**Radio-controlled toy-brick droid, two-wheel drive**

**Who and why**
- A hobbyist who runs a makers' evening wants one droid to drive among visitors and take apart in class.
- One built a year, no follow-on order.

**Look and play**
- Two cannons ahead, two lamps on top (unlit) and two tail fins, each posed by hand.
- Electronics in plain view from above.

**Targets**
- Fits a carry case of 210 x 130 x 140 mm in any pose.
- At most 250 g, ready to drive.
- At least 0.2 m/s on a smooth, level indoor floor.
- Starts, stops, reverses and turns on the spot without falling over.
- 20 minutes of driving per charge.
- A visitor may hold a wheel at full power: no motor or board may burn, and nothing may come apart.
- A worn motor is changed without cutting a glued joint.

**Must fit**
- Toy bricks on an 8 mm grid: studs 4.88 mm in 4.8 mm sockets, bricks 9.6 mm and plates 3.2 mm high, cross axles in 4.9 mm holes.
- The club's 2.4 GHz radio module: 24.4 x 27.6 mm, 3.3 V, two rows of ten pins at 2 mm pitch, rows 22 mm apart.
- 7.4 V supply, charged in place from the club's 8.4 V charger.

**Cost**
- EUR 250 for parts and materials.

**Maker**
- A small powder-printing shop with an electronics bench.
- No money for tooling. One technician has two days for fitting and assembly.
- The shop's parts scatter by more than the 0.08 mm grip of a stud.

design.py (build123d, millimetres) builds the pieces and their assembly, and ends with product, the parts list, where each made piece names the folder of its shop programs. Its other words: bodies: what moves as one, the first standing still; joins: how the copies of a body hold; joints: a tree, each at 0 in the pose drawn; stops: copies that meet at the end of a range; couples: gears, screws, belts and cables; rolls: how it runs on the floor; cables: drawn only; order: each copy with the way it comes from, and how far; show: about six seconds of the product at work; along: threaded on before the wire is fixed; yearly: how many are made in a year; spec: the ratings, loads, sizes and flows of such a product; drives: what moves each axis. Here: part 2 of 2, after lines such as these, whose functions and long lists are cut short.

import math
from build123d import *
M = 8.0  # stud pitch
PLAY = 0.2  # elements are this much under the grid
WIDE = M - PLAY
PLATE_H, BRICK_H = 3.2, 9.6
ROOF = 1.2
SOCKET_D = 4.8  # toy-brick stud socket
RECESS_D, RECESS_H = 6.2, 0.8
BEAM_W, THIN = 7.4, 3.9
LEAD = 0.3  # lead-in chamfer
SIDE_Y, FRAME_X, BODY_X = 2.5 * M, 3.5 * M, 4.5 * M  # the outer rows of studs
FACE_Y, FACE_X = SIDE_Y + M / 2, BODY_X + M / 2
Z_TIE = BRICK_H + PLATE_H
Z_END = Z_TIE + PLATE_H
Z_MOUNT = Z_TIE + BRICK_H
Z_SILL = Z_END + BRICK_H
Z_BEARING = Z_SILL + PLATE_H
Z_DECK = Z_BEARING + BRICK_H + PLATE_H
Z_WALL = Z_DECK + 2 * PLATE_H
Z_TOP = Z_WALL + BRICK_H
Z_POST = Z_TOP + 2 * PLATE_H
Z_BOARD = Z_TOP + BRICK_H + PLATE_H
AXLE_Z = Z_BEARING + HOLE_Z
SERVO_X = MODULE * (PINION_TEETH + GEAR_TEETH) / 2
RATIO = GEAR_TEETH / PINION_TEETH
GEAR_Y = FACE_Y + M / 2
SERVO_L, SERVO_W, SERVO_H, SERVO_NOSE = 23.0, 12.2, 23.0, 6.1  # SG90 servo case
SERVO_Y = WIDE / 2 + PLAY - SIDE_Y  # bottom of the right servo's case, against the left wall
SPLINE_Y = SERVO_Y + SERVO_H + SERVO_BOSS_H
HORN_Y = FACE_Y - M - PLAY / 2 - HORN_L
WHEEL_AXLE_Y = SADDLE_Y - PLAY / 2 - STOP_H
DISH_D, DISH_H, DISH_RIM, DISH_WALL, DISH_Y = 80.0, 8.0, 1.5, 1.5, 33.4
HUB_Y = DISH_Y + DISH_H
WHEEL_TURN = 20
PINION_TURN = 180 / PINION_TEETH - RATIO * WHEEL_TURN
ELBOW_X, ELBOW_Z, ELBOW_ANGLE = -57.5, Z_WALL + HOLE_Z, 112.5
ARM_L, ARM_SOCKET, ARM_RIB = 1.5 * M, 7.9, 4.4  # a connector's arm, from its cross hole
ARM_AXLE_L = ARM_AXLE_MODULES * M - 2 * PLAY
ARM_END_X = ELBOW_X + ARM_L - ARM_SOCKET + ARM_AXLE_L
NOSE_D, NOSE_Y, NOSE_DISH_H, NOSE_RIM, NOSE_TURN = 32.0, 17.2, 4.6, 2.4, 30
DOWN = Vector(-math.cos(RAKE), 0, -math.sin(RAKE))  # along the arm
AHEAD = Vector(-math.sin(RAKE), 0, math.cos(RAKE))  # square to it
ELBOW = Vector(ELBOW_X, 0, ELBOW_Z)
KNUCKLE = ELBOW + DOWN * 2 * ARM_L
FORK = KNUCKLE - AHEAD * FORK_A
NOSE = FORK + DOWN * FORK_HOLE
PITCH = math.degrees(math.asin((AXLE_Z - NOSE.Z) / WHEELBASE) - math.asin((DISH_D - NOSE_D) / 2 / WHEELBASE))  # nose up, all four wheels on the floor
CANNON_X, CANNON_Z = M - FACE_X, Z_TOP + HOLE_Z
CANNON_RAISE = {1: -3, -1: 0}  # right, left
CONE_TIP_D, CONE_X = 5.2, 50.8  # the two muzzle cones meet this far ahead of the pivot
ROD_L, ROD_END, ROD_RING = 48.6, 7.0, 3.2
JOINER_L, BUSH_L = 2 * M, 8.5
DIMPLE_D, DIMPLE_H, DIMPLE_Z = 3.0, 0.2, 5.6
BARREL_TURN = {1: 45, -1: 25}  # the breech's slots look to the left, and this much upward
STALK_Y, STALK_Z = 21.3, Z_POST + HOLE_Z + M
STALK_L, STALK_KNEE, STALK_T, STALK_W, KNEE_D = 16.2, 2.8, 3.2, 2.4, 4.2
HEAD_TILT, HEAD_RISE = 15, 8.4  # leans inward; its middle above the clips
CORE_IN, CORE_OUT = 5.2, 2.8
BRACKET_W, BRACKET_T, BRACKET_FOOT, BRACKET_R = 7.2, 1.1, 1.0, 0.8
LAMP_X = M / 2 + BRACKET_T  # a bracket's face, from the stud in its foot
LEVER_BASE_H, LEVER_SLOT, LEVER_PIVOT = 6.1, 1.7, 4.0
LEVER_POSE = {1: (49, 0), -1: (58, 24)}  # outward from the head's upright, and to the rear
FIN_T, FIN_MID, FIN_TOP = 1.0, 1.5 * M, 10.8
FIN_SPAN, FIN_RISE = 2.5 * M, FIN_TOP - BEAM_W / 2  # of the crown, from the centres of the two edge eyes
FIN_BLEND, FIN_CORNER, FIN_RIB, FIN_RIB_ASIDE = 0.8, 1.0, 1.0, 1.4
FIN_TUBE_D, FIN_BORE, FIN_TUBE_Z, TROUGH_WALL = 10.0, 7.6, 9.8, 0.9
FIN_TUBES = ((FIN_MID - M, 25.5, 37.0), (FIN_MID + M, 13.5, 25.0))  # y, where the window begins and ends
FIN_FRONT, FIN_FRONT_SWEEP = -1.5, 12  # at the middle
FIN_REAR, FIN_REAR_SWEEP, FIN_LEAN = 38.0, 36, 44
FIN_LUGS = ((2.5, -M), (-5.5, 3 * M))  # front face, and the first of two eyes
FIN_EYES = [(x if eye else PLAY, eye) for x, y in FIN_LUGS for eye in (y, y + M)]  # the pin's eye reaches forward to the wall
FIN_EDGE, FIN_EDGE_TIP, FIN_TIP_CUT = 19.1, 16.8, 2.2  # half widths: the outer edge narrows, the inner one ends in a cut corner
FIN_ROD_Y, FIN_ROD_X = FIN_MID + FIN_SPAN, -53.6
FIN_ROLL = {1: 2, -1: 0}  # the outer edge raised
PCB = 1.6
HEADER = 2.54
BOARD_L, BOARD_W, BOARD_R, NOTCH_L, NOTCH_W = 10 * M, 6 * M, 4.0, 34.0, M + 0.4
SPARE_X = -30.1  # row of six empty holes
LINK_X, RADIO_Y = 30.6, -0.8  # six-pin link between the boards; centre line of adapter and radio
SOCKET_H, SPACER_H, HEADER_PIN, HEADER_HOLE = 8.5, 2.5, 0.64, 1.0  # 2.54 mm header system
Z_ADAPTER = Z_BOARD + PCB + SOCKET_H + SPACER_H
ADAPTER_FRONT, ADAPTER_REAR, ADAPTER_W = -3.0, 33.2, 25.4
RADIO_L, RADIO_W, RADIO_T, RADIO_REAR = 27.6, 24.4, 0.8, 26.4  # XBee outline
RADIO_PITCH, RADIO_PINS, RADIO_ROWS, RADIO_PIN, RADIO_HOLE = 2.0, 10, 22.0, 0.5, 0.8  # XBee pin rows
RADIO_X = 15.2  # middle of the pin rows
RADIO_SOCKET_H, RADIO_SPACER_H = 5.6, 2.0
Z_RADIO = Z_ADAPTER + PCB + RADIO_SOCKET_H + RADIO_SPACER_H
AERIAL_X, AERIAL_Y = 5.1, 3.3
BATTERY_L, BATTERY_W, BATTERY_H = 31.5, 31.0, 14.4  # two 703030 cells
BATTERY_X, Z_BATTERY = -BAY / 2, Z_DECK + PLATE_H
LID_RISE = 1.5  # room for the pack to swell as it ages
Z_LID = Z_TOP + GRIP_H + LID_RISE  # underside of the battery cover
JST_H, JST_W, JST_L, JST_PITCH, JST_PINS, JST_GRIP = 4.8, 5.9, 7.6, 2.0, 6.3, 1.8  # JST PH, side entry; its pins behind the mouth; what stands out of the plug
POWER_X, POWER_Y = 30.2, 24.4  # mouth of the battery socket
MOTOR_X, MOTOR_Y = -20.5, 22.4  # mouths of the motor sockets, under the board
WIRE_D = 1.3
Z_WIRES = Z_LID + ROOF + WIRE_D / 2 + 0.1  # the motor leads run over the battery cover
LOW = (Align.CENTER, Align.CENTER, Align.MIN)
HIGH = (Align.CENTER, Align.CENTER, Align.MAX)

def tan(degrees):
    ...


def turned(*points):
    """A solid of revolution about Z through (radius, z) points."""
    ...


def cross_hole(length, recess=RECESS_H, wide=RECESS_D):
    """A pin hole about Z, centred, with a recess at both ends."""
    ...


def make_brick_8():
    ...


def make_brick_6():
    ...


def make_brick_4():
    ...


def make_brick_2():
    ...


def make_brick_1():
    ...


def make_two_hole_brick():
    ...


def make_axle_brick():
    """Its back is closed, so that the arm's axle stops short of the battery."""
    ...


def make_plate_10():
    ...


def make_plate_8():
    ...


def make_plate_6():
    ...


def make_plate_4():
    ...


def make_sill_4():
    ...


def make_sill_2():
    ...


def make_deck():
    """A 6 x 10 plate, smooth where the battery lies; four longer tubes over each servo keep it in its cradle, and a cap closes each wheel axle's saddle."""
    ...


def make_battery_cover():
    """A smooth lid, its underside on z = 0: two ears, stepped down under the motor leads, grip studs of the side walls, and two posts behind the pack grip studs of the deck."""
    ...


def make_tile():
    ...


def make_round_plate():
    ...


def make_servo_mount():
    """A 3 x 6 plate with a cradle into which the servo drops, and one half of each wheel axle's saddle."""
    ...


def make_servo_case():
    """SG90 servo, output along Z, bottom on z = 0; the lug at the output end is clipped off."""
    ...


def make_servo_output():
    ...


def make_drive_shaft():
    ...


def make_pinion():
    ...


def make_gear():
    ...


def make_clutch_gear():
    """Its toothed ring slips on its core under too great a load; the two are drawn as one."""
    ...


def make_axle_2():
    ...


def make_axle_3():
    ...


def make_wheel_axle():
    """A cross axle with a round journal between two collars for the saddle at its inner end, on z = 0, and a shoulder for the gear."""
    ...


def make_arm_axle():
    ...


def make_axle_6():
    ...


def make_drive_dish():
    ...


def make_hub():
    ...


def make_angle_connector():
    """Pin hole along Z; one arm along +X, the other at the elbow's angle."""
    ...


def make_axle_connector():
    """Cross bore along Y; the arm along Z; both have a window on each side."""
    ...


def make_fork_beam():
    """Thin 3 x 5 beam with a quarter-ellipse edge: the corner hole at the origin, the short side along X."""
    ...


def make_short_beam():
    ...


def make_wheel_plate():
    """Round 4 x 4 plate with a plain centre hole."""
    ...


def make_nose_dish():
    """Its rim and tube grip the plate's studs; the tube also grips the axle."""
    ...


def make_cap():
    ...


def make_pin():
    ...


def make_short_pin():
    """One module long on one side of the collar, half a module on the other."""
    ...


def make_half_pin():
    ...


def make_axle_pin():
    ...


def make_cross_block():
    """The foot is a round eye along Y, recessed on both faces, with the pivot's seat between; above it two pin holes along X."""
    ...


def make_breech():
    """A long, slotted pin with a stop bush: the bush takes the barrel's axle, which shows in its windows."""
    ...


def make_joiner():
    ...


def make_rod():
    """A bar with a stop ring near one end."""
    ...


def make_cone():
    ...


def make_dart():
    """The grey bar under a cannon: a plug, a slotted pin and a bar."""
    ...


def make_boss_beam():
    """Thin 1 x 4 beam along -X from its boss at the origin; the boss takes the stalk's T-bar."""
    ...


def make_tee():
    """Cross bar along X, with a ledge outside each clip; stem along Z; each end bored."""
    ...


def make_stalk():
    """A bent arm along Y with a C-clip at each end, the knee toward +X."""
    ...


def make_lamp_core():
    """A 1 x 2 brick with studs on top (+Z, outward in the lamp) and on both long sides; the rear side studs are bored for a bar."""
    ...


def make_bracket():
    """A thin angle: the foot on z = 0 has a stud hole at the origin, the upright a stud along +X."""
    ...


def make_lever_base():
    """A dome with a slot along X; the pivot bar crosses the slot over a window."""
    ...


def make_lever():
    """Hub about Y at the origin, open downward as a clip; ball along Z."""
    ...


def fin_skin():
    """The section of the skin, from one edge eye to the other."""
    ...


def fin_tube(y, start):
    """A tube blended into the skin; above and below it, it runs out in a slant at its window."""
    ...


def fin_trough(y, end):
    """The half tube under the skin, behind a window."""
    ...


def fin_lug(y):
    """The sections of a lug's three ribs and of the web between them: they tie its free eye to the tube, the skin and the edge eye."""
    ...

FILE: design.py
def make_right_fin():
    """A curved fairing with two tubes that open into windows, and a lug of two round eyes at each side."""
    front = lambda x: (x, FIN_MID + (FIN_FRONT - x) / tan(FIN_FRONT_SWEEP))
    rear = lambda y: (FIN_REAR - (y - FIN_MID) * tan(FIN_REAR_SWEEP), y)
    (inner_x, _), (outer_x, _) = FIN_LUGS
    inner, outer, beyond = FIN_MID - FIN_EDGE, FIN_MID + FIN_EDGE, FIN_SPAN + M
    tip = rear(inner + FIN_TIP_CUT)
    with BuildPart() as p:
        extrude(Plane.YZ.offset(-M) * fin_skin(), amount=8 * M)
        for y, start, end in FIN_TUBES:
            add(fin_tube(y, start))
            add(fin_trough(y, end))
        for x, y in FIN_LUGS:
            ribs, web = fin_lug(y)
            extrude(Plane.YZ.offset(x) * ribs, amount=WIDE)
            extrude(Plane.YZ.offset(x + WIDE / 2) * web, amount=ROOF / 2, both=True)
        with BuildSketch(Plane.XY.offset(-M)) as plan:
            Polygon((inner_x, FIN_MID - beyond), (inner_x + WIDE, FIN_MID - beyond), (inner_x + WIDE, inner), (tip[0] - FIN_TIP_CUT, inner), tip, rear(FIN_MID + FIN_EDGE_TIP),
                    (outer_x + WIDE, outer), (outer_x + WIDE, FIN_MID + beyond), (outer_x, FIN_MID + beyond), front(outer_x), front(inner_x), align=None)
            fillet(plan.vertices().sort_by(Axis.X)[-3:], FIN_CORNER)
        extrude(amount=4 * M, mode=Mode.INTERSECT)
        for x, y in FIN_EYES:
            with Locations(Plane((x + WIDE / 2, y, 0), z_dir=(1, 0, 0))):
                Cylinder(BEAM_W / 2, WIDE)
                add(cross_hole(WIDE), mode=Mode.SUBTRACT)
        with Locations(Plane.YZ.offset(PLAY + WIDE)):  # the pin's eye runs on to the lug's rear face
            Cylinder(BEAM_W / 2, inner_x - PLAY, align=LOW)
            Cylinder(RECESS_D / 2, inner_x - PLAY, align=LOW, mode=Mode.SUBTRACT)
        with BuildSketch(Plane.YZ.offset(-M)):
            with Locations(*((y, FIN_TUBE_Z) for y, _, _ in FIN_TUBES)):
                Circle(FIN_BORE / 2)
        extrude(amount=8 * M, mode=Mode.SUBTRACT)
        with Locations((M, FIN_MID, FIN_TOP)):
            Cylinder(DIMPLE_D / 2, 2 * DIMPLE_H, mode=Mode.SUBTRACT)
    return p.part


def make_left_fin():
    with BuildPart() as p:
        add(mirror(make_right_fin(), Plane.XZ, mode=Mode.PRIVATE))
    return p.part


# ---------------------------------------------------------------- boards, radio and battery


def make_main_board():
    with BuildPart() as p:
        with BuildSketch() as s:
            RectangleRounded(BOARD_L, BOARD_W, BOARD_R)
            with GridLocations(1, BOARD_W, 1, 2):
                RectangleRounded(NOTCH_L, 2 * NOTCH_W, 1, mode=Mode.SUBTRACT)
            with GridLocations(2 * BODY_X, M, 2, 6):
                Circle(SOCKET_D / 2, mode=Mode.SUBTRACT)
            with Locations((SPARE_X, 0), (LINK_X, RADIO_Y)), GridLocations(1, HEADER, 1, 6):
                Circle(HEADER_HOLE / 2, mode=Mode.SUBTRACT)
        extrude(amount=PCB)
    return p.part


def make_adapter_board():
    with BuildPart() as p:
        with BuildSketch():
            with Locations(((ADAPTER_FRONT + ADAPTER_REAR) / 2, 0)):
                Rectangle(ADAPTER_REAR - ADAPTER_FRONT, ADAPTER_W)
            with Locations((LINK_X, 0)), GridLocations(1, HEADER, 1, 6):
                Circle(HEADER_HOLE / 2, mode=Mode.SUBTRACT)
            with Locations((RADIO_X, 0)), GridLocations(RADIO_PITCH, RADIO_ROWS, RADIO_PINS, 2):
                Circle(RADIO_HOLE / 2, mode=Mode.SUBTRACT)
        extrude(amount=PCB)
    return p.part


def socket_strip(count, pitch, height, pin):
    with BuildPart() as p:
        Box(count * pitch, pitch, height, align=LOW)
        with GridLocations(pitch, 1, count, 1):
            Cylinder(pin / 2, PCB + 1, align=HIGH)
        with Locations((0, 0, height)), GridLocations(pitch, 1, count, 1):
            Hole(pin / 2 - 0.02, 0.75 * height)
    return p.part


def pin_strip(count, pitch, height, pin, below, above):
    with BuildPart() as p:
        with BuildSketch():
            with GridLocations(pitch, 1, count, 1):
                Rectangle(pitch, pitch - 0.6)
                Rectangle(pitch - 0.6, pitch)
        extrude(amount=height)
        with Locations((0, 0, -below)), GridLocations(pitch, 1, count, 1):
            Cylinder(pin / 2, below + height + above, align=LOW)
    return p.part


def make_link_socket():
    return socket_strip(6, HEADER, SOCKET_H, HEADER_PIN)


def make_link_pins():
    return pin_strip(6, HEADER, SPACER_H, HEADER_PIN, 6.0, PCB + 1)


def make_radio_socket():
    return socket_strip(RADIO_PINS, RADIO_PITCH, RADIO_SOCKET_H, RADIO_PIN)


def make_radio_pins():
    return pin_strip(RADIO_PINS, RADIO_PITCH, RADIO_SPACER_H, RADIO_PIN, 3.5, RADIO_T + 0.6)


def make_radio():
    front, w = RADIO_REAR - RADIO_L, RADIO_W / 2
    with BuildPart() as p:
        with BuildSketch():
            Polygon((RADIO_REAR, -w), (RADIO_REAR, w), (front + 6, w), (front, 5), (front, -5), (front + 6, -w), align=None)
            with Locations((RADIO_X, 0)), GridLocations(RADIO_PITCH, RADIO_ROWS, RADIO_PINS, 2):
                Circle(RADIO_PIN / 2, mode=Mode.SUBTRACT)
        extrude(amount=RADIO_T)
        with Locations((RADIO_X, 0)):
            Box(RADIO_PINS * RADIO_PITCH, RADIO_ROWS - 4, RADIO_SPACER_H, align=HIGH)  # screening can
    return p.part


def make_aerial():
    with BuildPart() as p:
        with BuildLine(Plane.XZ) as whip:
            Line((0, 0), (0, 1))
            bend = JernArc((0, 1), (0, 1), 19, -55)
        with BuildSketch():
            Circle(0.9)
        sweep(path=whip.line)
        end = whip.line.edges().sort_by(Axis.Z)[-1]
        with Locations(Plane(end @ 1, z_dir=end % 1)):
            add(turned((0, -0.5), (1.3, -0.5), (1.7, 0.2), (1.7, 5.2), (1.4, 6.1), (0.8, 6.6), (0, 6.8)))
    return p.part


def make_battery():
    with BuildPart() as p:
        Box(BATTERY_L, BATTERY_W, BATTERY_H, align=LOW)
        fillet(p.edges().filter_by(Axis.X), 2)
    return p.part


def make_socket():
    """JST PH, two poles, side entry: the mouth at y = 0, toward +Y."""
    back = (Align.CENTER, Align.MAX, Align.MIN)
    with BuildPart() as p:
        Box(JST_W, JST_L, JST_H, align=back)
        with Locations((0, 0, 0.6)):
            Box(JST_W - 1.2, 5, JST_H - 1.2, align=back, mode=Mode.SUBTRACT)
            Box(1.2, 3.5, JST_H, align=back, mode=Mode.SUBTRACT)  # keyway
    return p.part


def make_plug():
    back = (Align.CENTER, Align.MAX, Align.MIN)
    with BuildPart() as p:
        with Locations((0, 0, 0.58)):
            Box(JST_W - 1.16, 5, JST_H - 1.16, align=back)
            Box(1.0, 3.3, JST_H - 0.6, align=back)  # key
        with Locations((0, JST_GRIP, 0.2)):
            Box(JST_W - 0.1, JST_GRIP, JST_H - 0.3, align=back)
    return p.part


# ---------------------------------------------------------------- where everything lies

CHASSIS = Pos(0, 0, DISH_D / 2) * Rot(0, PITCH, 0) * Pos(0, 0, -AXLE_Z)
SIDES = {1: "right", -1: "left"}  # of each pair, the right copy comes first
UP, REAR, FRONT = (0, 0, 1), (1, 0, 0), (-1, 0, 0)


def frame(origin=(0, 0, 0), z=UP, x=REAR):
    return Location(Plane(origin, x_dir=x, z_dir=z))


def point(*p, on=CHASSIS):
    return tuple(round(v, 3) for v in (on * Pos(*p)).position)


def way(*d, on=CHASSIS):
    return tuple(round(v, 5) for v in ((on * Pos(*d)).position - on.position).normalized())


def sides(x, z):
    return [(x, s * SIDE_Y, z, 0) for s in SIDES]


def ends(x, y, z):
    """Across the chassis, in front and turned half round behind."""
    return [(-x, y, z, 90), (x, -y, z, 270)]


# Studded elements: studs along, studs across, height, and the places (x, y, z
STACK = {
    "Black brick 1x8": (8, 1, BRICK_H, sides(0, 0) + sides(0, Z_WALL)),
    "White plate 1x8": (8, 1, PLATE_H, sides(0, BRICK_H)),
    "Yellow plate 1x6": (6, 1, PLATE_H, ends(FRAME_X, 0, Z_TIE)),
    "Black brick 1x6": (6, 1, BRICK_H, ends(FRAME_X, 0, Z_END) + sides(0, Z_TIE)),
    "Servo mount": (3, 6, PLATE_H, [(-1.5 * M, 0, Z_MOUNT, 0), (1.5 * M, 0, Z_MOUNT, 180)]),
    "Grey plate 1x4": (4, 1, PLATE_H, ends(FRAME_X, M, Z_SILL)),
    "Grey plate 1x2": (2, 1, PLATE_H, ends(FRAME_X, -2 * M, Z_SILL)),
    "Grey plate 1x6": (6, 1, PLATE_H, sides(0, Z_SILL) + sides(0, Z_DECK - PLATE_H)),
    "Two-hole brick": (2, 1, BRICK_H, [(s * (M / 2 - SERVO_X), s * SIDE_Y, Z_BEARING, 0) for s in SIDES]),
    "Bearing brick": (2, 1, BRICK_H, sides(0, Z_BEARING)),
    "Grey brick 1x1": (1, 1, BRICK_H, ends(SERVO_X, -SIDE_Y, Z_BEARING)),
    "Deck": (10, 6, PLATE_H, [(0, 0, Z_DECK, 0)]),
    "White plate 1x10": (10, 1, PLATE_H, sides(0, Z_DECK + PLATE_H)),
    "Yellow plate 1x4": (4, 1, PLATE_H, ends(BODY_X, 0, Z_DECK + PLATE_H) + [(-BODY_X, 0, Z_TOP, 90)] + sides(0, Z_TOP) + sides(0, Z_TOP + PLATE_H)),
    "Yellow brick 1x2": (2, 1, BRICK_H, ends(BODY_X, 2 * M, Z_WALL) + ends(BODY_X, -2 * M, Z_WALL)),
    "Axle brick": (2, 1, BRICK_H, [(-BODY_X, 0, Z_WALL, 90)]),
    "Black brick 1x2": (2, 1, BRICK_H, sides(CANNON_X, Z_TOP)),
    "Dark brick 1x1": (1, 1, BRICK_H, [(BODY_X, s * SIDE_Y, Z_TOP, 90) for s in SIDES]),
    "Black brick 1x4": (4, 1, BRICK_H, sides(0, Z_POST)),
    "Peg": (1, 1, PLATE_H, sides(-BODY_X, Z_BOARD - PLATE_H) + sides(BODY_X, Z_BOARD - PLATE_H)),
}


def stacked(name):
    return [CHASSIS * Location((x, y, z), (0, 0, turn)) for x, y, z, turn in STACK[name][3]]


def drive_axis(s, x, y, turn=0):
    """On a cross axis of the drive, Z outward; the left drive is the right one turned half round."""
    return CHASSIS * frame((s * x, s * y, AXLE_Z), (0, s, 0), (s, 0, 0)) * Rot(0, 0, turn)


def on_servo(y, turn=PINION_TURN):
    return [drive_axis(s, -SERVO_X, y, turn) for s in SIDES]


def on_wheel(y):
    return [drive_axis(s, 0, y, WHEEL_TURN) for s in SIDES]


def on_fork(centre, y=0, x=AHEAD):
    return CHASSIS * frame(centre + (0, y, 0), x.cross(DOWN), x)


def on_nose(y, s=1):
    return CHASSIS * frame(NOSE + (0, s * y, 0), (0, s, 0)) * Rot(0, 0, s * NOSE_TURN)


CANNON = {s: CHASSIS * Location((CANNON_X, s * GEAR_Y, CANNON_Z), (0, CANNON_RAISE[s], 0)) for s in SIDES}
HEAD = {s: CHASSIS * Location((0, s * STALK_Y, STALK_Z + STALK_L), (s * HEAD_TILT, 0, 0)) for s in SIDES}
FIN = {s: CHASSIS * Location((FACE_X, s * SIDE_Y, CANNON_Z), (s * FIN_ROLL[s], 0, 0)) for s in SIDES}
BLOCK_X = WIDE / 2 + 0.05  # faces of a cannon's cross block
FIN_LUG_X = FIN_LUGS[1][0]


def on_barrel(x, toward):
    return [CANNON[s] * Location((x, 0, 2 * M), (-BARREL_TURN[s], 0, 0)) * frame(z=toward, x=UP) for s in SIDES]


def on_fin_rod(x, toward):
    return [FIN[s] * frame((x, s * FIN_ROD_Y, 0), toward, UP) for s in SIDES]


def lever_base(s):
    return HEAD[s] * Pos(LAMP_X, 0, HEAD_RISE) * Rot(-s * LEVER_POSE[s][0], 0, 0) * frame(z=REAR, x=UP)


def motor_socket(s):
    return CHASSIS * frame((MOTOR_X, s * MOTOR_Y, Z_BOARD), (0, 0, -1), (-s, 0, 0))


def on_radio(z, y=0, x=0):
    return CHASSIS * Pos(x, RADIO_Y + y, z)


if __name__ == "__main__":
    brick_8, brick_6, brick_4, brick_2, brick_1 = make_brick_8(), make_brick_6(), make_brick_4(), make_brick_2(), make_brick_1()
    plate_10, plate_8, plate_6, plate_4, sill_4, sill_2 = make_plate_10(), make_plate_8(), make_plate_6(), make_plate_4(), make_sill_4(), make_sill_2()
    two_hole_brick, axle_brick, deck, tile, round_plate = make_two_hole_brick(), make_axle_brick(), make_deck(), make_tile(), make_round_plate()
    servo_mount, servo_case, servo_output, drive_shaft = make_servo_mount(), make_servo_case(), make_servo_output(), make_drive_shaft()
    pinion, gear, clutch_gear, drive_dish, hub = make_pinion(), make_gear(), make_clutch_gear(), make_drive_dish(), make_hub()
    axle_2, axle_3, wheel_axle, axle_6 = make_axle_2(), make_axle_3(), make_wheel_axle(), make_axle_6()
    fork_beam, short_beam, wheel_plate, nose_dish, cap = make_fork_beam(), make_short_beam(), make_wheel_plate(), make_nose_dish(), make_cap()
    pin, short_pin, half_pin, axle_pin = make_pin(), make_short_pin(), make_half_pin(), make_axle_pin()
    cross_block, breech, joiner, rod, cone, dart = make_cross_block(), make_breech(), make_joiner(), make_rod(), make_cone(), make_dart()
    boss_beam, tee, stalk, lamp_core, bracket, base, lever = make_boss_beam(), make_tee(), make_stalk(), make_lamp_core(), make_bracket(), make_lever_base(), make_lever()
    radio_socket, radio_pins, socket, plug = make_radio_socket(), make_radio_pins(), make_socket(), make_plug()
    assembly = Compound(children=[
        *[at * brick_8 for at in stacked("Black brick 1x8")],  # Black brick 1x8
        *[at * plate_8 for at in stacked("White plate 1x8")],  # White plate 1x8
        *[at * plate_6 for at in stacked("Yellow plate 1x6")],  # Yellow plate 1x6
        *[at * brick_6 for at in stacked("Black brick 1x6")],  # Black brick 1x6
        *[at * servo_mount for at in stacked("Servo mount")],  # Servo mount
        *[at * sill_4 for at in stacked("Grey plate 1x4")],  # Grey plate 1x4
        *[at * sill_2 for at in stacked("Grey plate 1x2")],  # Grey plate 1x2
        *[at * plate_6 for at in stacked("Grey plate 1x6")],  # Grey plate 1x6
        *[at * two_hole_brick for at in stacked("Two-hole brick")],  # Two-hole brick
        *[at * brick_2 for at in stacked("Bearing brick")],  # Bearing brick
        *[at * brick_1 for at in stacked("Grey brick 1x1")],  # Grey brick 1x1
        *[at * deck for at in stacked("Deck")],  # Deck
        *[at * plate_10 for at in stacked("White plate 1x10")],  # White plate 1x10
        *[at * plate_4 for at in stacked("Yellow plate 1x4")],  # Yellow plate 1x4
        *[at * brick_2 for at in stacked("Yellow brick 1x2")],  # Yellow brick 1x2
        *[at * axle_brick for at in stacked("Axle brick")],  # Axle brick
        *[at * brick_2 for at in stacked("Black brick 1x2")],  # Black brick 1x2
        *[at * brick_1 for at in stacked("Dark brick 1x1")],  # Dark brick 1x1
        *[at * brick_4 for at in stacked("Black brick 1x4")],  # Black brick 1x4
        *[at * round_plate for at in stacked("Peg")],  # Peg
        *[at * servo_case for at in on_servo(SERVO_Y, 0)],  # Servo case
        *[at * servo_output for at in on_servo(SPLINE_Y)],  # Servo output
        *[at * drive_shaft for at in on_servo(HORN_Y)],  # Drive shaft
        *[at * pinion for at in on_servo(GEAR_Y)],  # Pinion
        *[at * wheel_axle for at in on_wheel(WHEEL_AXLE_Y)],  # Wheel axle
        *[at * clutch_gear for at in on_wheel(GEAR_Y)],  # Clutch gear
        on_nose(0) * gear,  # Gear-1
        *[at * drive_dish for at in on_wheel(DISH_Y)],  # Drive dish
        *[at * hub for at in on_wheel(HUB_Y)],  # Hub
        CHASSIS * frame((ARM_END_X - ARM_AXLE_L / 2, 0, ELBOW_Z), REAR, UP) * make_arm_axle(),  # Arm axle-1
        CHASSIS * frame(ELBOW, (0, 1, 0)) * make_angle_connector(),  # Angle connector-1
        CHASSIS * frame(KNUCKLE, -DOWN, AHEAD) * make_axle_connector(),  # Axle connector-1
        *[at * axle_2 for at in (CHASSIS * frame(ELBOW + DOWN * ARM_L, DOWN, AHEAD), on_fork(KNUCKLE), on_fork(FORK))],  # Red axle 2
        *[on_fork(FORK, s * (M - THIN / 2 - 0.05)) * fork_beam for s in SIDES],  # Fork beam
        *[on_fork(FORK, s * (THIN / 2 + 0.05)) * short_beam for s in SIDES],  # Red beam
        on_nose(0) * axle_6,  # Nose axle-1
        *[on_nose(NOSE_Y, s) * wheel_plate for s in SIDES],  # Wheel plate
        *[on_nose(NOSE_Y + PLATE_H, s) * nose_dish for s in SIDES],  # Nose dish
        *[on_nose(NOSE_Y + PLATE_H + NOSE_DISH_H, s) * cap for s in SIDES],  # Wheel cap
        *[CANNON[s] * frame((0, -s * M / 2, 0), (0, -s, 0)) * axle_pin for s in SIDES],  # Axle pin
        *[CANNON[s] * cross_block for s in SIDES],  # Cross block
        *[at * axle_3 for at in on_barrel(BLOCK_X + BUSH_L - 1 - 1.5 * M, FRONT)],  # Grey axle 3
        *[at * breech for at in on_barrel(BLOCK_X, REAR)],  # Breech
        *[at * joiner for at in on_barrel(-BLOCK_X, FRONT)],  # Joiner
        *[at * rod for at in on_barrel(ROD_END - BLOCK_X - JOINER_L, FRONT) + on_fin_rod(FIN_ROD_X, REAR)],  # Rod
        *[at * cone for at in on_barrel(-CONE_X, REAR) + on_barrel(-CONE_X, FRONT) + on_fin_rod(FIN_LUG_X, FRONT)],  # Cone
        *[CANNON[s] * frame((-WIDE / 2, 0, M), FRONT, UP) * dart for s in SIDES],  # Dart
        *[CHASSIS * frame((0, s * FACE_Y, STALK_Z - 3 * M), (0, -s, 0)) * axle_pin for s in SIDES],  # Axle pin
        *[CHASSIS * frame((0, s * FACE_Y, STALK_Z - M), (0, -s, 0)) * short_pin for s in SIDES],  # Short pin
        *[CHASSIS * frame((0, s * (FACE_Y + 0.05), STALK_Z), (0, s, 0), UP) * boss_beam for s in SIDES],  # Boss beam
        *[at * tee for at in [CHASSIS * frame((0, s * STALK_Y, STALK_Z), (0, s, 0)) for s in SIDES] + list(HEAD.values())],  # T-bar
        *[CHASSIS * frame((x, s * STALK_Y, STALK_Z), (s, 0, 0), (0, s, 0)) * stalk for x in (-M / 2, M / 2) for s in SIDES],  # Stalk
        *[HEAD[s] * frame((-M / 2, -s * CORE_IN, HEAD_RISE), (0, s, 0)) * lamp_core for s in SIDES],  # Lamp core
        *[HEAD[s] * frame((x, 0, HEAD_RISE - WIDE / 2 - BRACKET_FOOT), UP, out) * bracket for x, out in ((-M, FRONT), (0, REAR)) for s in SIDES],  # Bracket
        *[HEAD[s] * Pos(-M / 2, 0, HEAD_RISE + WIDE / 2) * tile for s in SIDES],  # Tile
        *[HEAD[s] * frame((-M / 2, s * CORE_OUT, HEAD_RISE), (0, s, 0)) * tile for s in SIDES],  # Tile
        *[HEAD[s] * frame((-M - LAMP_X, 0, HEAD_RISE), FRONT, UP) * round_plate for s in SIDES],  # Lens
        *[lever_base(s) * base for s in SIDES],  # Lever base
        *[lever_base(s) * Pos(0, 0, LEVER_PIVOT) * Rot(0, 90 - LEVER_POSE[s][1], 0) * lever for s in SIDES],  # Lever
        *[FIN[s] * frame((0.05, 0, 0), REAR, UP) * pin for s in SIDES],  # Fin pin
        FIN[1] * make_right_fin(),  # Right fin-1
        FIN[-1] * make_left_fin(),  # Left fin-1
        *[at * half_pin for at in on_fin_rod(FIN_LUG_X, REAR)],  # Half pin
        CHASSIS * Pos(BATTERY_X, 0, Z_BATTERY) * make_battery(),  # Battery-1
        CHASSIS * Pos(0, 0, Z_LID) * make_battery_cover(),  # Battery cover-1
        CHASSIS * Pos(0, 0, Z_BOARD) * make_main_board(),  # Main board-1
        CHASSIS * Pos(POWER_X, POWER_Y, Z_BOARD + PCB) * socket,  # Power socket-1
        CHASSIS * Pos(POWER_X, POWER_Y, Z_BOARD + PCB) * plug,  # Power plug-1
        *[motor_socket(s) * socket for s in SIDES],  # Motor socket
        *[motor_socket(s) * plug for s in SIDES],  # Motor plug
        on_radio(Z_BOARD + PCB, x=LINK_X) * Rot(0, 0, 90) * make_link_socket(),  # Link socket-1
        on_radio(Z_ADAPTER - SPACER_H, x=LINK_X) * Rot(0, 0, 90) * make_link_pins(),  # Link pins-1
        on_radio(Z_ADAPTER) * make_adapter_board(),  # Adapter board-1
        *[on_radio(Z_ADAPTER + PCB, s * RADIO_ROWS / 2, RADIO_X) * radio_socket for s in SIDES],  # Radio socket

        *[on_radio(Z_RADIO - RADIO_SPACER_H, s * RADIO_ROWS / 2, RADIO_X) * radio_pins for s in SIDES],  # Radio pins
        on_radio(Z_RADIO) * make_radio(),  # Radio-1
        CHASSIS * Pos(AERIAL_X, AERIAL_Y, Z_RADIO + RADIO_T) * make_aerial(),  # Aerial-1
    ])


# ---------------------------------------------------------------- the product

BLACK, WHITE, YELLOW, RED = "#151515 plastic", "#ecebe6 plastic", "#f0bd0a plastic", "#b3201a plastic"
GREY, OLD_GREY, DARK, TAN = "#a3a9af plastic", "#a7aaa3 plastic", "#5c6064 plastic", "#8f7d5e plastic"
AMBER = "#e8d800 clear"
ABS, POM, NYLON = "ABS", "acetal (POM)", "PA6"
COLOURS = {BLACK: "black", WHITE: "white", YELLOW: "yellow", RED: "red", GREY: "light bluish grey", OLD_GREY: "light grey", DARK: "dark bluish grey", TAN: "dark tan", AMBER: "clear yellow"}
STOCK = {  # elements that are sold singly, drawn to the system's sizes: catalogue number and name, material, colour
    "Black brick 1x8": ("3702 Technic brick 1 x 8", ABS, BLACK), "Black brick 1x6": ("3894 Technic brick 1 x 6", ABS, BLACK),
    "Black brick 1x4": ("3701 Technic brick 1 x 4", ABS, BLACK), "Black brick 1x2": ("3700 Technic brick 1 x 2", ABS, BLACK),
    "Yellow brick 1x2": ("3700 Technic brick 1 x 2", ABS, YELLOW), "Bearing brick": ("3700 Technic brick 1 x 2", ABS, GREY),
    "Grey brick 1x1": ("6541 Technic brick 1 x 1", ABS, GREY), "Dark brick 1x1": ("6541 Technic brick 1 x 1", ABS, DARK),
    "Two-hole brick": ("32000 Technic brick 1 x 2 with two holes", ABS, GREY),
    "White plate 1x10": ("4477 plate 1 x 10", ABS, WHITE), "White plate 1x8": ("3460 plate 1 x 8", ABS, WHITE),
    "Yellow plate 1x6": ("3666 plate 1 x 6", ABS, YELLOW), "Grey plate 1x6": ("3666 plate 1 x 6", ABS, OLD_GREY), "Yellow plate 1x4": ("3710 plate 1 x 4", ABS, YELLOW),
    "Peg": ("4073 round plate 1 x 1", ABS, OLD_GREY), "Lens": ("4073 round plate 1 x 1", "PC", AMBER), "Hub": ("4032 round plate 2 x 2", ABS, BLACK),
    "Pinion": ("94925 gear, 16 teeth", POM, GREY), "Gear": ("3648 gear, 24 teeth", NYLON, DARK),
    "Clutch gear": ("60c01 clutch gear, 24 teeth, slips at 0.025 to 0.05 N m", NYLON, WHITE),
    "Red axle 2": ("32062 notched axle 2", POM, RED), "Grey axle 3": ("4519 axle 3", POM, GREY), "Nose axle": ("3706 axle 6", POM, BLACK),
    "Angle connector": ("32015 angle element 112.5 degrees", NYLON, OLD_GREY), "Axle connector": ("32039 catch with cross hole", NYLON, BLACK),
    "Red beam": ("41677 thin beam 1 x 2", ABS, RED), "Wheel cap": ("4740 dish 2 x 2", ABS, DARK),
    "Axle pin": ("43093 axle pin with friction", NYLON, BLACK), "Short pin": ("32002 three-quarter pin", NYLON, TAN),
    "Fin pin": ("2780 friction pin", NYLON, BLACK), "Half pin": ("4274 half pin", NYLON, GREY),
    "Cross block": ("42003 cross block 1 x 3", NYLON, BLACK), "Breech": ("32054 long pin with stop", NYLON, BLACK), "Joiner": ("6538 axle joiner", NYLON, BLACK),
    "Rod": ("63965 bar 6 with stop ring", NYLON, BLACK), "Cone": ("4589 cone 1 x 1", ABS, BLACK), "Dart": ("61184 half pin with bar", NYLON, GREY),
    "Boss beam": ("2825 thin beam 1 x 4 with boss", ABS, GREY), "T-bar": ("4697 T-piece", NYLON, GREY), "Stalk": ("30377 arm with two clips", POM, GREY),
    "Lamp core": ("52107 brick 1 x 2 with studs on two sides", ABS, BLACK), "Bracket": ("42446 bracket with one stud", ABS, DARK), "Tile": ("3069 tile 1 x 2", ABS, DARK),
    "Lever base": ("4592 lever base", ABS, GREY), "Lever": ("4593 lever", NYLON, BLACK),
}
PRINTED = {  # sintered nylon, tumbled and dyed: folder, colour
    # What holds the servos, the battery and the nose arm is in no brick range
    "Servo mount": ("servo_mount", DARK), "Deck": ("deck", GREY), "Battery cover": ("battery_cover", BLACK), "Axle brick": ("axle_brick", BLACK),
    "Grey plate 1x4": ("sill_4", OLD_GREY), "Grey plate 1x2": ("sill_2", OLD_GREY),
    "Drive shaft": ("drive_shaft", TAN), "Wheel axle": ("wheel_axle", BLACK), "Arm axle": ("arm_axle", BLACK),
    "Drive dish": ("drive_dish", GREY), "Fork beam": ("fork_beam", GREY), "Wheel plate": ("wheel_plate", OLD_GREY), "Nose dish": ("nose_dish", OLD_GREY),
    "Right fin": ("right_fin", YELLOW), "Left fin": ("left_fin", YELLOW),
}
SERVO = "SG90 9 g micro servo 6 V, converted to an endless gear motor, 0.16 N m and 100 rpm at 4.8 V"
RADIO = "XBee 2.4 GHz radio module 3.3 V with whip aerial"
PIECES = {name: {"bought": f"LEGO {element}, {COLOURS[finish]}", "material": material, "finish": finish} for name, (element, material, finish) in STOCK.items()}
PIECES |= {name: {"folder": folder, "material": "PA12", "finish": finish} for name, (folder, finish) in PRINTED.items()} | {
    "Main board": {"folder": "main_board", "material": "FR4", "finish": "#241f30 plastic"},
    "Adapter board": {"folder": "adapter_board", "material": "FR4", "finish": "#1d6b45 plastic"},
    "Servo case": {"bought": SERVO, "finish": "#1f3f9e plastic", "material": ABS, "grams": 8.5},
    "Servo output": {"bought": SERVO, "finish": WHITE, "material": POM, "grams": 0.5},
    "Battery": {"bought": "LiPo battery pack 7.4 V 600 mAh with protection and balancing board and thermistor", "finish": "#b08a3c plastic", "grams": 30},
    "Power socket": {"bought": "JST S2B-PH-K socket 2 A", "finish": WHITE, "material": NYLON, "grams": 0.2},
    "Power plug": {"bought": "JST PHR-2 plug 2 A", "finish": WHITE, "material": NYLON, "grams": 0.1},
    "Motor socket": {"bought": "JST S2B-PH-K socket 2 A, black", "finish": BLACK, "material": NYLON, "grams": 0.2},
    "Motor plug": {"bought": "JST PHR-2 plug 2 A, black", "finish": BLACK, "material": NYLON, "grams": 0.1},
    "Link socket": {"bought": "socket strip 1x6, 2.54 mm", "finish": BLACK, "material": "brass C260", "grams": 0.6},
    "Link pins": {"bought": "pin header 1x6, 2.54 mm", "finish": BLACK, "material": "brass C260", "grams": 0.4},
    "Radio socket": {"bought": "socket strip 1x10, 2 mm", "finish": BLACK, "material": "brass C260", "grams": 0.5},
    "Radio": {"bought": RADIO, "finish": "#2b6478 plastic", "material": "FR4", "grams": 2.6},
    "Radio pins": {"bought": RADIO, "finish": BLACK, "material": "brass C260", "grams": 0.3},
    "Aerial": {"bought": RADIO, "finish": BLACK, "material": "PVC", "grams": 0.3},
}

for name in ("Axle pin", "Short pin", "Fin pin", "Stalk"):  # only their legs and jaws are springs
    PIECES[name]["flexible"] = True


def copy(name, s, pair=0):
    """The right or left copy of a pair of that piece."""
    return f"{name}-{2 * pair + (1 if s > 0 else 2)}"


def fin_of(s):
    return f"{SIDES[s].capitalize()} fin-1"


def stud_joins():
    """Every studded element is pressed onto the studs beneath it."""
    laid = []
    for name, (along, across, height, places) in STACK.items():
        for k, (x, y, z, turn) in enumerate(places, 1):
            a, b = (across, along) if turn % 180 else (along, across)
            laid.append((f"{name}-{k}", x, y, a * M / 2, b * M / 2, z, z + height))
    return [[low[0], high[0], "press"] for low in laid for high in laid
            if abs(low[6] - high[5]) < 0.01 and abs(low[1] - high[1]) < low[3] + high[3] - 1 and abs(low[2] - high[2]) < low[4] + high[4] - 1]


def side_joins(s):
    c = lambda name, pair=0: copy(name, s, pair)
    # Pressed, each to the next. What sits on one stud or bar can also be twisted, and plugs hold by their contacts and a detent
    chains = [
        [c("Servo output"), c("Drive shaft"), c("Pinion")],
        [c("Wheel axle"), c("Clutch gear")], [c("Wheel axle"), c("Hub"), c("Drive dish"), c("Wheel axle")],
        ["Red axle 2-2", c("Fork beam"), "Red axle 2-3", c("Red beam")], ["Nose axle-1", c("Nose dish"), c("Wheel plate")], [c("Nose dish"), c("Wheel cap")],
        [c("Axle pin"), c("Cross block"), c("Dart")], [c("Breech"), c("Grey axle 3"), c("Joiner"), c("Rod"), c("Cone")], [c("Rod"), c("Cone", 1)],
        [c("Axle pin", 1), c("Boss beam"), c("Short pin")], [c("Boss beam"), c("T-bar")],
        [c("T-bar", 1), c("Lamp core"), c("Bracket"), c("Lens")], [c("Lamp core"), c("Bracket", 1), c("Lever base")], [c("Tile"), c("Lamp core"), c("Tile", 1)],
        [fin_of(s), c("Half pin"), c("Cone", 2), c("Rod", 1)],
        [c("Black brick 1x8", 1), "Battery cover-1"], [c("Peg"), "Main board-1", c("Peg", 1)], [c("Motor socket"), c("Motor plug")], [c("Radio socket"), c("Radio pins")],
    ]
    snapped = [[c("Axle pin"), c("Black brick 1x2")], [c("Axle pin", 1), c("Black brick 1x8", 1)], [c("Short pin"), c("Black brick 1x4")],
               [c("Fin pin"), c("Dark brick 1x1")], [c("Fin pin"), fin_of(s)], [c("Lever"), c("Lever base")]] + [[c("Stalk", a), c("T-bar", b)] for a in (0, 1) for b in (0, 1)]
    soldered = [["Main board-1", c("Motor socket")], ["Adapter board-1", c("Radio socket")], ["Radio-1", c("Radio pins")]]
    return [[a, b, "press"] for chain in chains for a, b in zip(chain, chain[1:])] + [[*pair, "solder"] for pair in soldered] + [[*pair, "snap"] for pair in snapped]


ARM = ["Axle brick-1", "Arm axle-1", "Angle connector-1", "Red axle 2-1", "Axle connector-1", "Red axle 2-2"]
JOINS = stud_joins() + side_joins(1) + side_joins(-1) + [[a, b, "press"] for a, b in zip(ARM, ARM[1:])] + [
    ["Nose axle-1", "Gear-1", "press"], ["Link socket-1", "Link pins-1", "press"], ["Power socket-1", "Power plug-1", "press"], ["Deck-1", "Battery cover-1", "press"],
    ["Main board-1", "Link socket-1", "solder"], ["Main board-1", "Power socket-1", "solder"], ["Adapter board-1", "Link pins-1", "solder"], ["Radio-1", "Aerial-1", "solder"],
]

# The nose wheels turn as one with their axle; each can also slip on it in a turn
BODIES = {"chassis": [], "nose wheels": ["Nose axle-1", "Gear-1"] + [copy(name, s) for s in SIDES for name in ("Wheel plate", "Nose dish", "Wheel cap")]}
JOINTS = [{"name": "nose axle", "type": "hinge", "on": "chassis", "moves": "nose wheels", "at": point(*NOSE), "axis": (0, -1, 0)}]
COUPLES, DRIVES, STOPS = [], [], []
SERVO_STALL, SERVO_RPM, MESH_EFFICIENCY = 0.16, 100, 0.9
CLUTCH_SLIP = (0.025, 0.05)  # a clutch gear slips somewhere between these, and passes no more to its wheel
for s, side in SIDES.items():
    c = lambda name, pair=0: copy(name, s, pair)
    BODIES[f"{side} wheel"] = [c("Wheel axle"), c("Clutch gear"), c("Drive dish"), c("Hub")]
    BODIES[f"{side} servo shaft"] = [c("Servo output"), c("Drive shaft"), c("Pinion")]
    BODIES[f"{side} cannon"] = [c("Axle pin"), c("Cross block"), c("Dart")]
    BODIES[f"{side} barrel"] = [c("Grey axle 3"), c("Breech"), c("Joiner"), c("Rod"), c("Cone"), c("Cone", 1)]
    BODIES[f"{side} stalk"] = [c("Stalk"), c("Stalk", 1)]
    BODIES[f"{side} lamp"] = [c("T-bar", 1), c("Lamp core"), c("Bracket"), c("Bracket", 1), c("Tile"), c("Tile", 1), c("Lens"), c("Lever base")]
    BODIES[f"{side} lever"] = [c("Lever")]
    BODIES[f"{side} fin"] = [fin_of(s), c("Half pin"), c("Cone", 2), c("Rod", 1)]
    hinge = lambda name, on, at, axis, **more: {"name": f"{side} {name}", "type": "hinge", "on": on, "moves": f"{side} {name}", "at": at, "axis": axis, **more}
    JOINTS += [
        hinge("wheel", "chassis", point(0, s * SIDE_Y, AXLE_Z), (0, -1, 0)),
        hinge("servo shaft", "chassis", point(-s * SERVO_X, s * SIDE_Y, AXLE_Z), (0, -1, 0)),
    ]
    posed = {  # set by hand and kept by friction: what carries it, where, the two that grip, and each end of the swing with the two that meet there
        "cannon": ("chassis", point(CANNON_X, s * SIDE_Y, CANNON_Z), (0, 1, 0), [c("Axle pin"), c("Black brick 1x2")],
                   {-71 - CANNON_RAISE[s]: [c("Cone", 1), c("Wheel cap")], -CANNON_RAISE[s]: [c("Breech"), c("Boss beam")]}),
        "stalk": ("chassis", point(0, s * STALK_Y, STALK_Z), way(s, 0, 0), [c("Stalk"), c("T-bar")],
                  {-13: [c("Stalk"), c("Boss beam")], 23 if s > 0 else 20: [c("Lamp core") if s > 0 else c("Stalk", 1), "Radio-1"]}),
        "lamp": (f"{side} stalk", point(0, s * STALK_Y, STALK_Z + STALK_L), way(s, 0, 0), [c("Stalk"), c("T-bar", 1)],
                 {-110: [c("Tile", 1), c("Stalk")], 52.5 if s > 0 else 48.5: [c("Lamp core"), "Radio-1"]}),
        "lever": (f"{side} lamp", point(0, 0, LEVER_PIVOT, on=lever_base(s)), way(0, -1, 0, on=lever_base(s)), [c("Lever"), c("Lever base")],
                  {-LEVER_POSE[s][1]: [c("Lever"), c("Lever base")], 139 if s > 0 else 107.5: [c("Lever"), "Radio-1" if s > 0 else c("Radio pins")]}),
        "fin": ("chassis", point(FACE_X, s * SIDE_Y, CANNON_Z), way(s, 0, 0), [c("Fin pin"), fin_of(s)],
                {-36 - FIN_ROLL[s]: [fin_of(s), c("Drive dish")], 35.5 - FIN_ROLL[s]: [fin_of(s), "Main board-1"]}),
    }
    for name, (on, at, axis, grip, limits) in posed.items():
        JOINTS.append(hinge(name, on, at, axis, range=tuple(limits), holds_by=grip))
        STOPS += [{"joint": f"{side} {name}", "at": angle, "between": pair} for angle, pair in limits.items()]
    # A barrel's axle lies in a round hole of its block, between breech and joiner; it is balanced, so it stays as it is twisted
    JOINTS.append(hinge("barrel", f"{side} cannon", point(0, 0, 2 * M, on=CANNON[s]), way(*REAR, on=CANNON[s])))
    COUPLES.append({"follows": f"{side} servo shaft", "drive": f"{side} wheel", "ratio": -RATIO, "between": [c("Pinion"), c("Clutch gear")]})
    servo = SERVO_STALL * RATIO * MESH_EFFICIENCY
    rated, peak = min(servo / 3, CLUTCH_SLIP[0]), min(servo, CLUTCH_SLIP[1])
    DRIVES.append({"joint": f"{side} wheel", "by": [c("Servo case"), c("Servo output")], "rated": rated, "peak": peak, "speed": SERVO_RPM * 6 / RATIO, "brake": False})


def put(names, *toward, travel=70, on=CHASSIS):
    names = [names] if isinstance(names, str) else names
    return {"put": names, "from": way(*toward, on=on), "travel": travel} if toward else {"put": names}


def levels(low, high, but=()):
    """The studded elements between two levels, pressed down layer by layer."""
    found = {}
    for name, (*_, places) in STACK.items():
        for k, (_, _, z, _) in enumerate(places, 1):
            if low - 0.01 < z < high - 0.01 and name not in but:
                found.setdefault((round(z, 1), name, k * (name == "Servo mount")), []).append(f"{name}-{k}")
    return [put(found[key], *UP) for key in sorted(found)]


def built_aside(name, steps, *toward, travel=70, on=CHASSIS):
    return [{"group": name, "steps": steps}, put(f"@{name}", *toward, travel=travel, on=on)]


def drive_steps(s):
    c, out = lambda name: copy(name, s), (0, s, 0)
    servo = [put([c("Servo case"), c("Servo output")]), put(c("Drive shaft"), *out), put(c("Two-hole brick"), *out)]
    bearing = [put(c("Bearing brick")), put(c("Wheel axle"), 0, -s, 0)]
    return built_aside(f"{SIDES[s]} servo", servo, *UP) + built_aside(f"{SIDES[s]} bearing", bearing, *UP) + [put(c("Pinion"), *out), put(c("Clutch gear"), *out)]


def nose_steps():
    right, left = (0, 1, 0), (0, -1, 0)
    steps = [put("Axle connector-1"), put("Red axle 2-2", *right), put("Fork beam-1", *right), put("Red axle 2-3", *left), put("Red beam-1", *left), put("Red beam-2", *left),
             put("Nose axle-1", *left), put("Gear-1", *left), put("Fork beam-2", *left)]
    steps += [put(copy(name, s), 0, s, 0) for s in SIDES for name in ("Wheel plate", "Nose dish", "Wheel cap")]
    steps += [put("Red axle 2-1", *-DOWN), put("Angle connector-1", *-DOWN), put("Arm axle-1", *REAR)]
    return built_aside("nose unit", steps, *FRONT)


def board_steps():
    main = [put("Main board-1"), put(["Link socket-1", "Power socket-1"], *UP), put(["Motor socket-1", "Motor socket-2"], 0, 0, -1)] + [put(copy("Motor plug", s), 0, s, 0) for s in SIDES]
    adapter = [put("Adapter board-1"), put("Link pins-1", 0, 0, -1), put(["Radio socket-1", "Radio socket-2"], *UP)]
    radio = [put("Radio-1"), put(["Radio pins-1", "Radio pins-2"], 0, 0, -1), put("Aerial-1", *UP)]
    return [put("Battery-1", *UP), put("Battery cover-1", *UP)] + built_aside("controller", main, *UP) + built_aside("adapter", adapter, *UP) + built_aside("radio", radio, *UP) + [put("Power plug-1", 0, 1, 0)]


def outfit_steps(s):
    c, out, side = lambda name, pair=0: copy(name, s, pair), (0, s, 0), SIDES[s]
    head, gun = dict(on=HEAD[s]), dict(on=CANNON[s])
    upright = {"at": point(0, 0, LEVER_PIVOT, on=lever_base(s)), "axis": way(0, -1, 0, on=lever_base(s)), "angle": 90 - LEVER_POSE[s][1]}
    lamp = [put(c("Lamp core")), put(c("Bracket"), 0, 0, -1, **head), put(c("Bracket", 1), 0, 0, -1, **head), put(c("Tile"), *UP, **head), put(c("Tile", 1), *out, **head),
            put(c("Lens"), *FRONT), put(c("Lever base"), *REAR), put(c("Lever"), *REAR) | {"turn": upright}, put(c("T-bar", 1), 0, 0, -1, **head)]
    cannon = [put(c("Cross block")), put(c("Grey axle 3"), *FRONT, **gun), put(c("Breech"), *REAR, **gun)]
    cannon += [put(name, *FRONT, **gun) for name in (c("Joiner"), c("Rod"), c("Cone"), c("Cone", 1), c("Dart"))] + [put(c("Axle pin"), 0, -s, 0)]
    fin = [put(fin_of(s))] + [put(name, *FRONT) for name in (c("Half pin"), c("Cone", 2), c("Rod", 1))]
    return ([put([c("Axle pin", 1), c("Short pin")], *out)] + built_aside(f"{side} post", [put(c("Boss beam")), put(c("T-bar"), 0, -s, 0)], *out)
            + [put([c("Stalk"), c("Stalk", 1)], *UP)] + built_aside(f"{side} head", lamp, *UP)
            + built_aside(f"{side} gun", cannon, *out) + built_aside(f"{side} dish", [put(c("Drive dish")), put(c("Hub"), *out)], *out)
            + [put(c("Fin pin"), *REAR)] + built_aside(f"{side} wing", fin, *REAR, travel=120))


ORDER = (levels(0, Z_DECK - PLATE_H, but=("Two-hole brick", "Bearing brick")) + drive_steps(1) + drive_steps(-1) + levels(Z_DECK - PLATE_H, Z_BOARD)
         + board_steps() + nose_steps() + outfit_steps(1) + outfit_steps(-1))
ORDER[0] = put(ORDER[0]["put"])


def lead(*route, second="#4a2c20 plastic"):
    """A red wire and a brown or black one side by side through (point, heading, offset of the red one)."""
    return [{"d": WIRE_D, "finish": colour, "through": [["chassis", point(*(Vector(at) + Vector(aside) * k)), way(*heading)] for at, heading, aside in route]}
            for colour, k in (("red plastic", 1), (second, -1))]


def to_motor_plug(s):
    """Out through the side wall and up into the plug under the board."""
    high, low, aside = Z_BOARD - JST_H / 2, Z_WIRES - LID_RISE, (s * JST_PITCH / 2, 0, 0)  # low: over the step of the cover's ear
    r, middle, mouth = 3 * WIRE_D, (high + low) / 2, MOTOR_Y + JST_GRIP
    route = [(SIDE_Y - SOCKET_D / 2, Z_WIRES, (0, s, 0)), (mouth, low, (0, s, 0)), (mouth + r, middle - r, (0, s, 0)), (mouth + 2 * r, middle, UP),
             (mouth + r, middle + r, (0, -s, 0)), (mouth, high, (0, -s, 0))]
    return [((MOTOR_X, s * y, z), heading, aside) for y, z, heading in route]


PAIR = (0, 0.8, 0)
TABS = (0, 6.0, 0)  # the pack's leads leave from its two tabs
CABLES = (
    lead(((SERVO_L - SERVO_NOSE - SERVO_X, -13.4, 39.3), REAR, PAIR), ((25, -13.4, 39.3), REAR, PAIR), ((42, -6, 37), (1, 0.2, 0.1), PAIR), ((56, -5, 52), UP, PAIR), ((41, -5, 67), FRONT, PAIR),
         ((20, -5, 63.5), FRONT, PAIR), ((-10, 6, Z_WIRES + LEAD), (-1, 0.2, 0), PAIR), *to_motor_plug(1))
    + lead(((SERVO_X + SERVO_NOSE, 9, 36), REAR, PAIR), ((42, 1, 34), (1, -0.3, 0.1), PAIR), ((58, -1, 51), UP, PAIR), ((41, -1, 67), FRONT, PAIR),
           ((14, -1, 66), FRONT, PAIR), ((-10, -6, Z_WIRES + LEAD), (-1, -0.2, 0), PAIR), *to_motor_plug(-1))
    + lead(((BATTERY_X + BATTERY_L / 2, 0, 53), REAR, TABS), ((M, 0, 53), REAR, TABS), ((30, 4, 53), REAR, PAIR), ((45, 4, 53), REAR, PAIR), ((52, 4, 60), UP, PAIR), ((44, 4, 67), FRONT, PAIR), ((33, 5, 65), (-1, 0.2, -0.3), PAIR),
           ((23, 17, 62), (0, 1, 0), (0.8, 0, 0)), ((23.5, 25, 62), (0.1, 1, 0.1), (0.8, 0, 0)), ((27, 31.5, 68), (0.4, 0, 1), (0.8, 0, -0.3)), ((POWER_X, POWER_Y + JST_GRIP, Z_BOARD + PCB + JST_H / 2), (0, -1, 0), (1, 0, 0)),
           second="black plastic")
)

SHOWN_POSE = {"cannon": -15, "stalk": -10, "lamp": -20, "fin": 25}

product = {
    "name": "Brick-built radio droid",
    "yearly": 1,  # a hobbyist's one-off
    "pieces": PIECES,
    "bodies": BODIES,
    "joins": JOINS,
    "joints": JOINTS,
    "stops": STOPS,
    "couples": COUPLES,
    "drives": DRIVES,
    "rolls": {"along": FRONT, "wheels": [["right wheel", "Drive dish-1"], ["left wheel", "Drive dish-2"], ["nose axle", "Nose dish-1"]]},
    # Rails: battery 7.4 V (8.4 V full), 1.3 A at most, by its lead to the power socket J1, through the 1.1 A, 16 V fuse F1 and the transistor Q1, by which the switch SW1,
    # on top of the board, cuts drives and logic; logic 5 V, 0.15 A, from regulator U3; radio 3.3 V, 50 mA, from the adapter's regulator.
    # Motors: the battery less the bridge's 1.8 V, each through 1 ohm and a 0.2 A resettable fuse: 0.48 A at stall, 0.57 A on a full pack, until the fuse opens.
    # The controller reads the pack on A0, holds the motors to 4.8 V by their duty, and ramps starts and reversals over 0.5 s
    # Right motor: L293D outputs 1 and 2, F2, R8, socket J2, first lead. Left motor: outputs 3 and 4, F3, R9, socket J3, second lead. Radio: serial link J4.
    # R10 and R11 hold the bridge's enables low, so that both motors are off while the controller starts or is programmed
    # The pack is charged in place: its plug is pulled from J1 and goes into an 8.4 V charger; its own board balances the cells and watches the thermistor
    # There are no brakes, encoders, sensors or fans.
    "cables": CABLES,
    "order": ORDER,
    "show": [
        {"move": {"roll": 300}, "seconds": 2},
        {"move": {f"{side} {name}": angle for side in SIDES.values() for name, angle in SHOWN_POSE.items()}, "seconds": 1},
        {"move": {"roll": 0}, "seconds": 2},
        {"move": {f"{side} {name}": 0 for side in SIDES.values() for name in SHOWN_POSE}, "seconds": 1},
    ],
    "spec": {"grams": 200, "volts": 7.4},
}
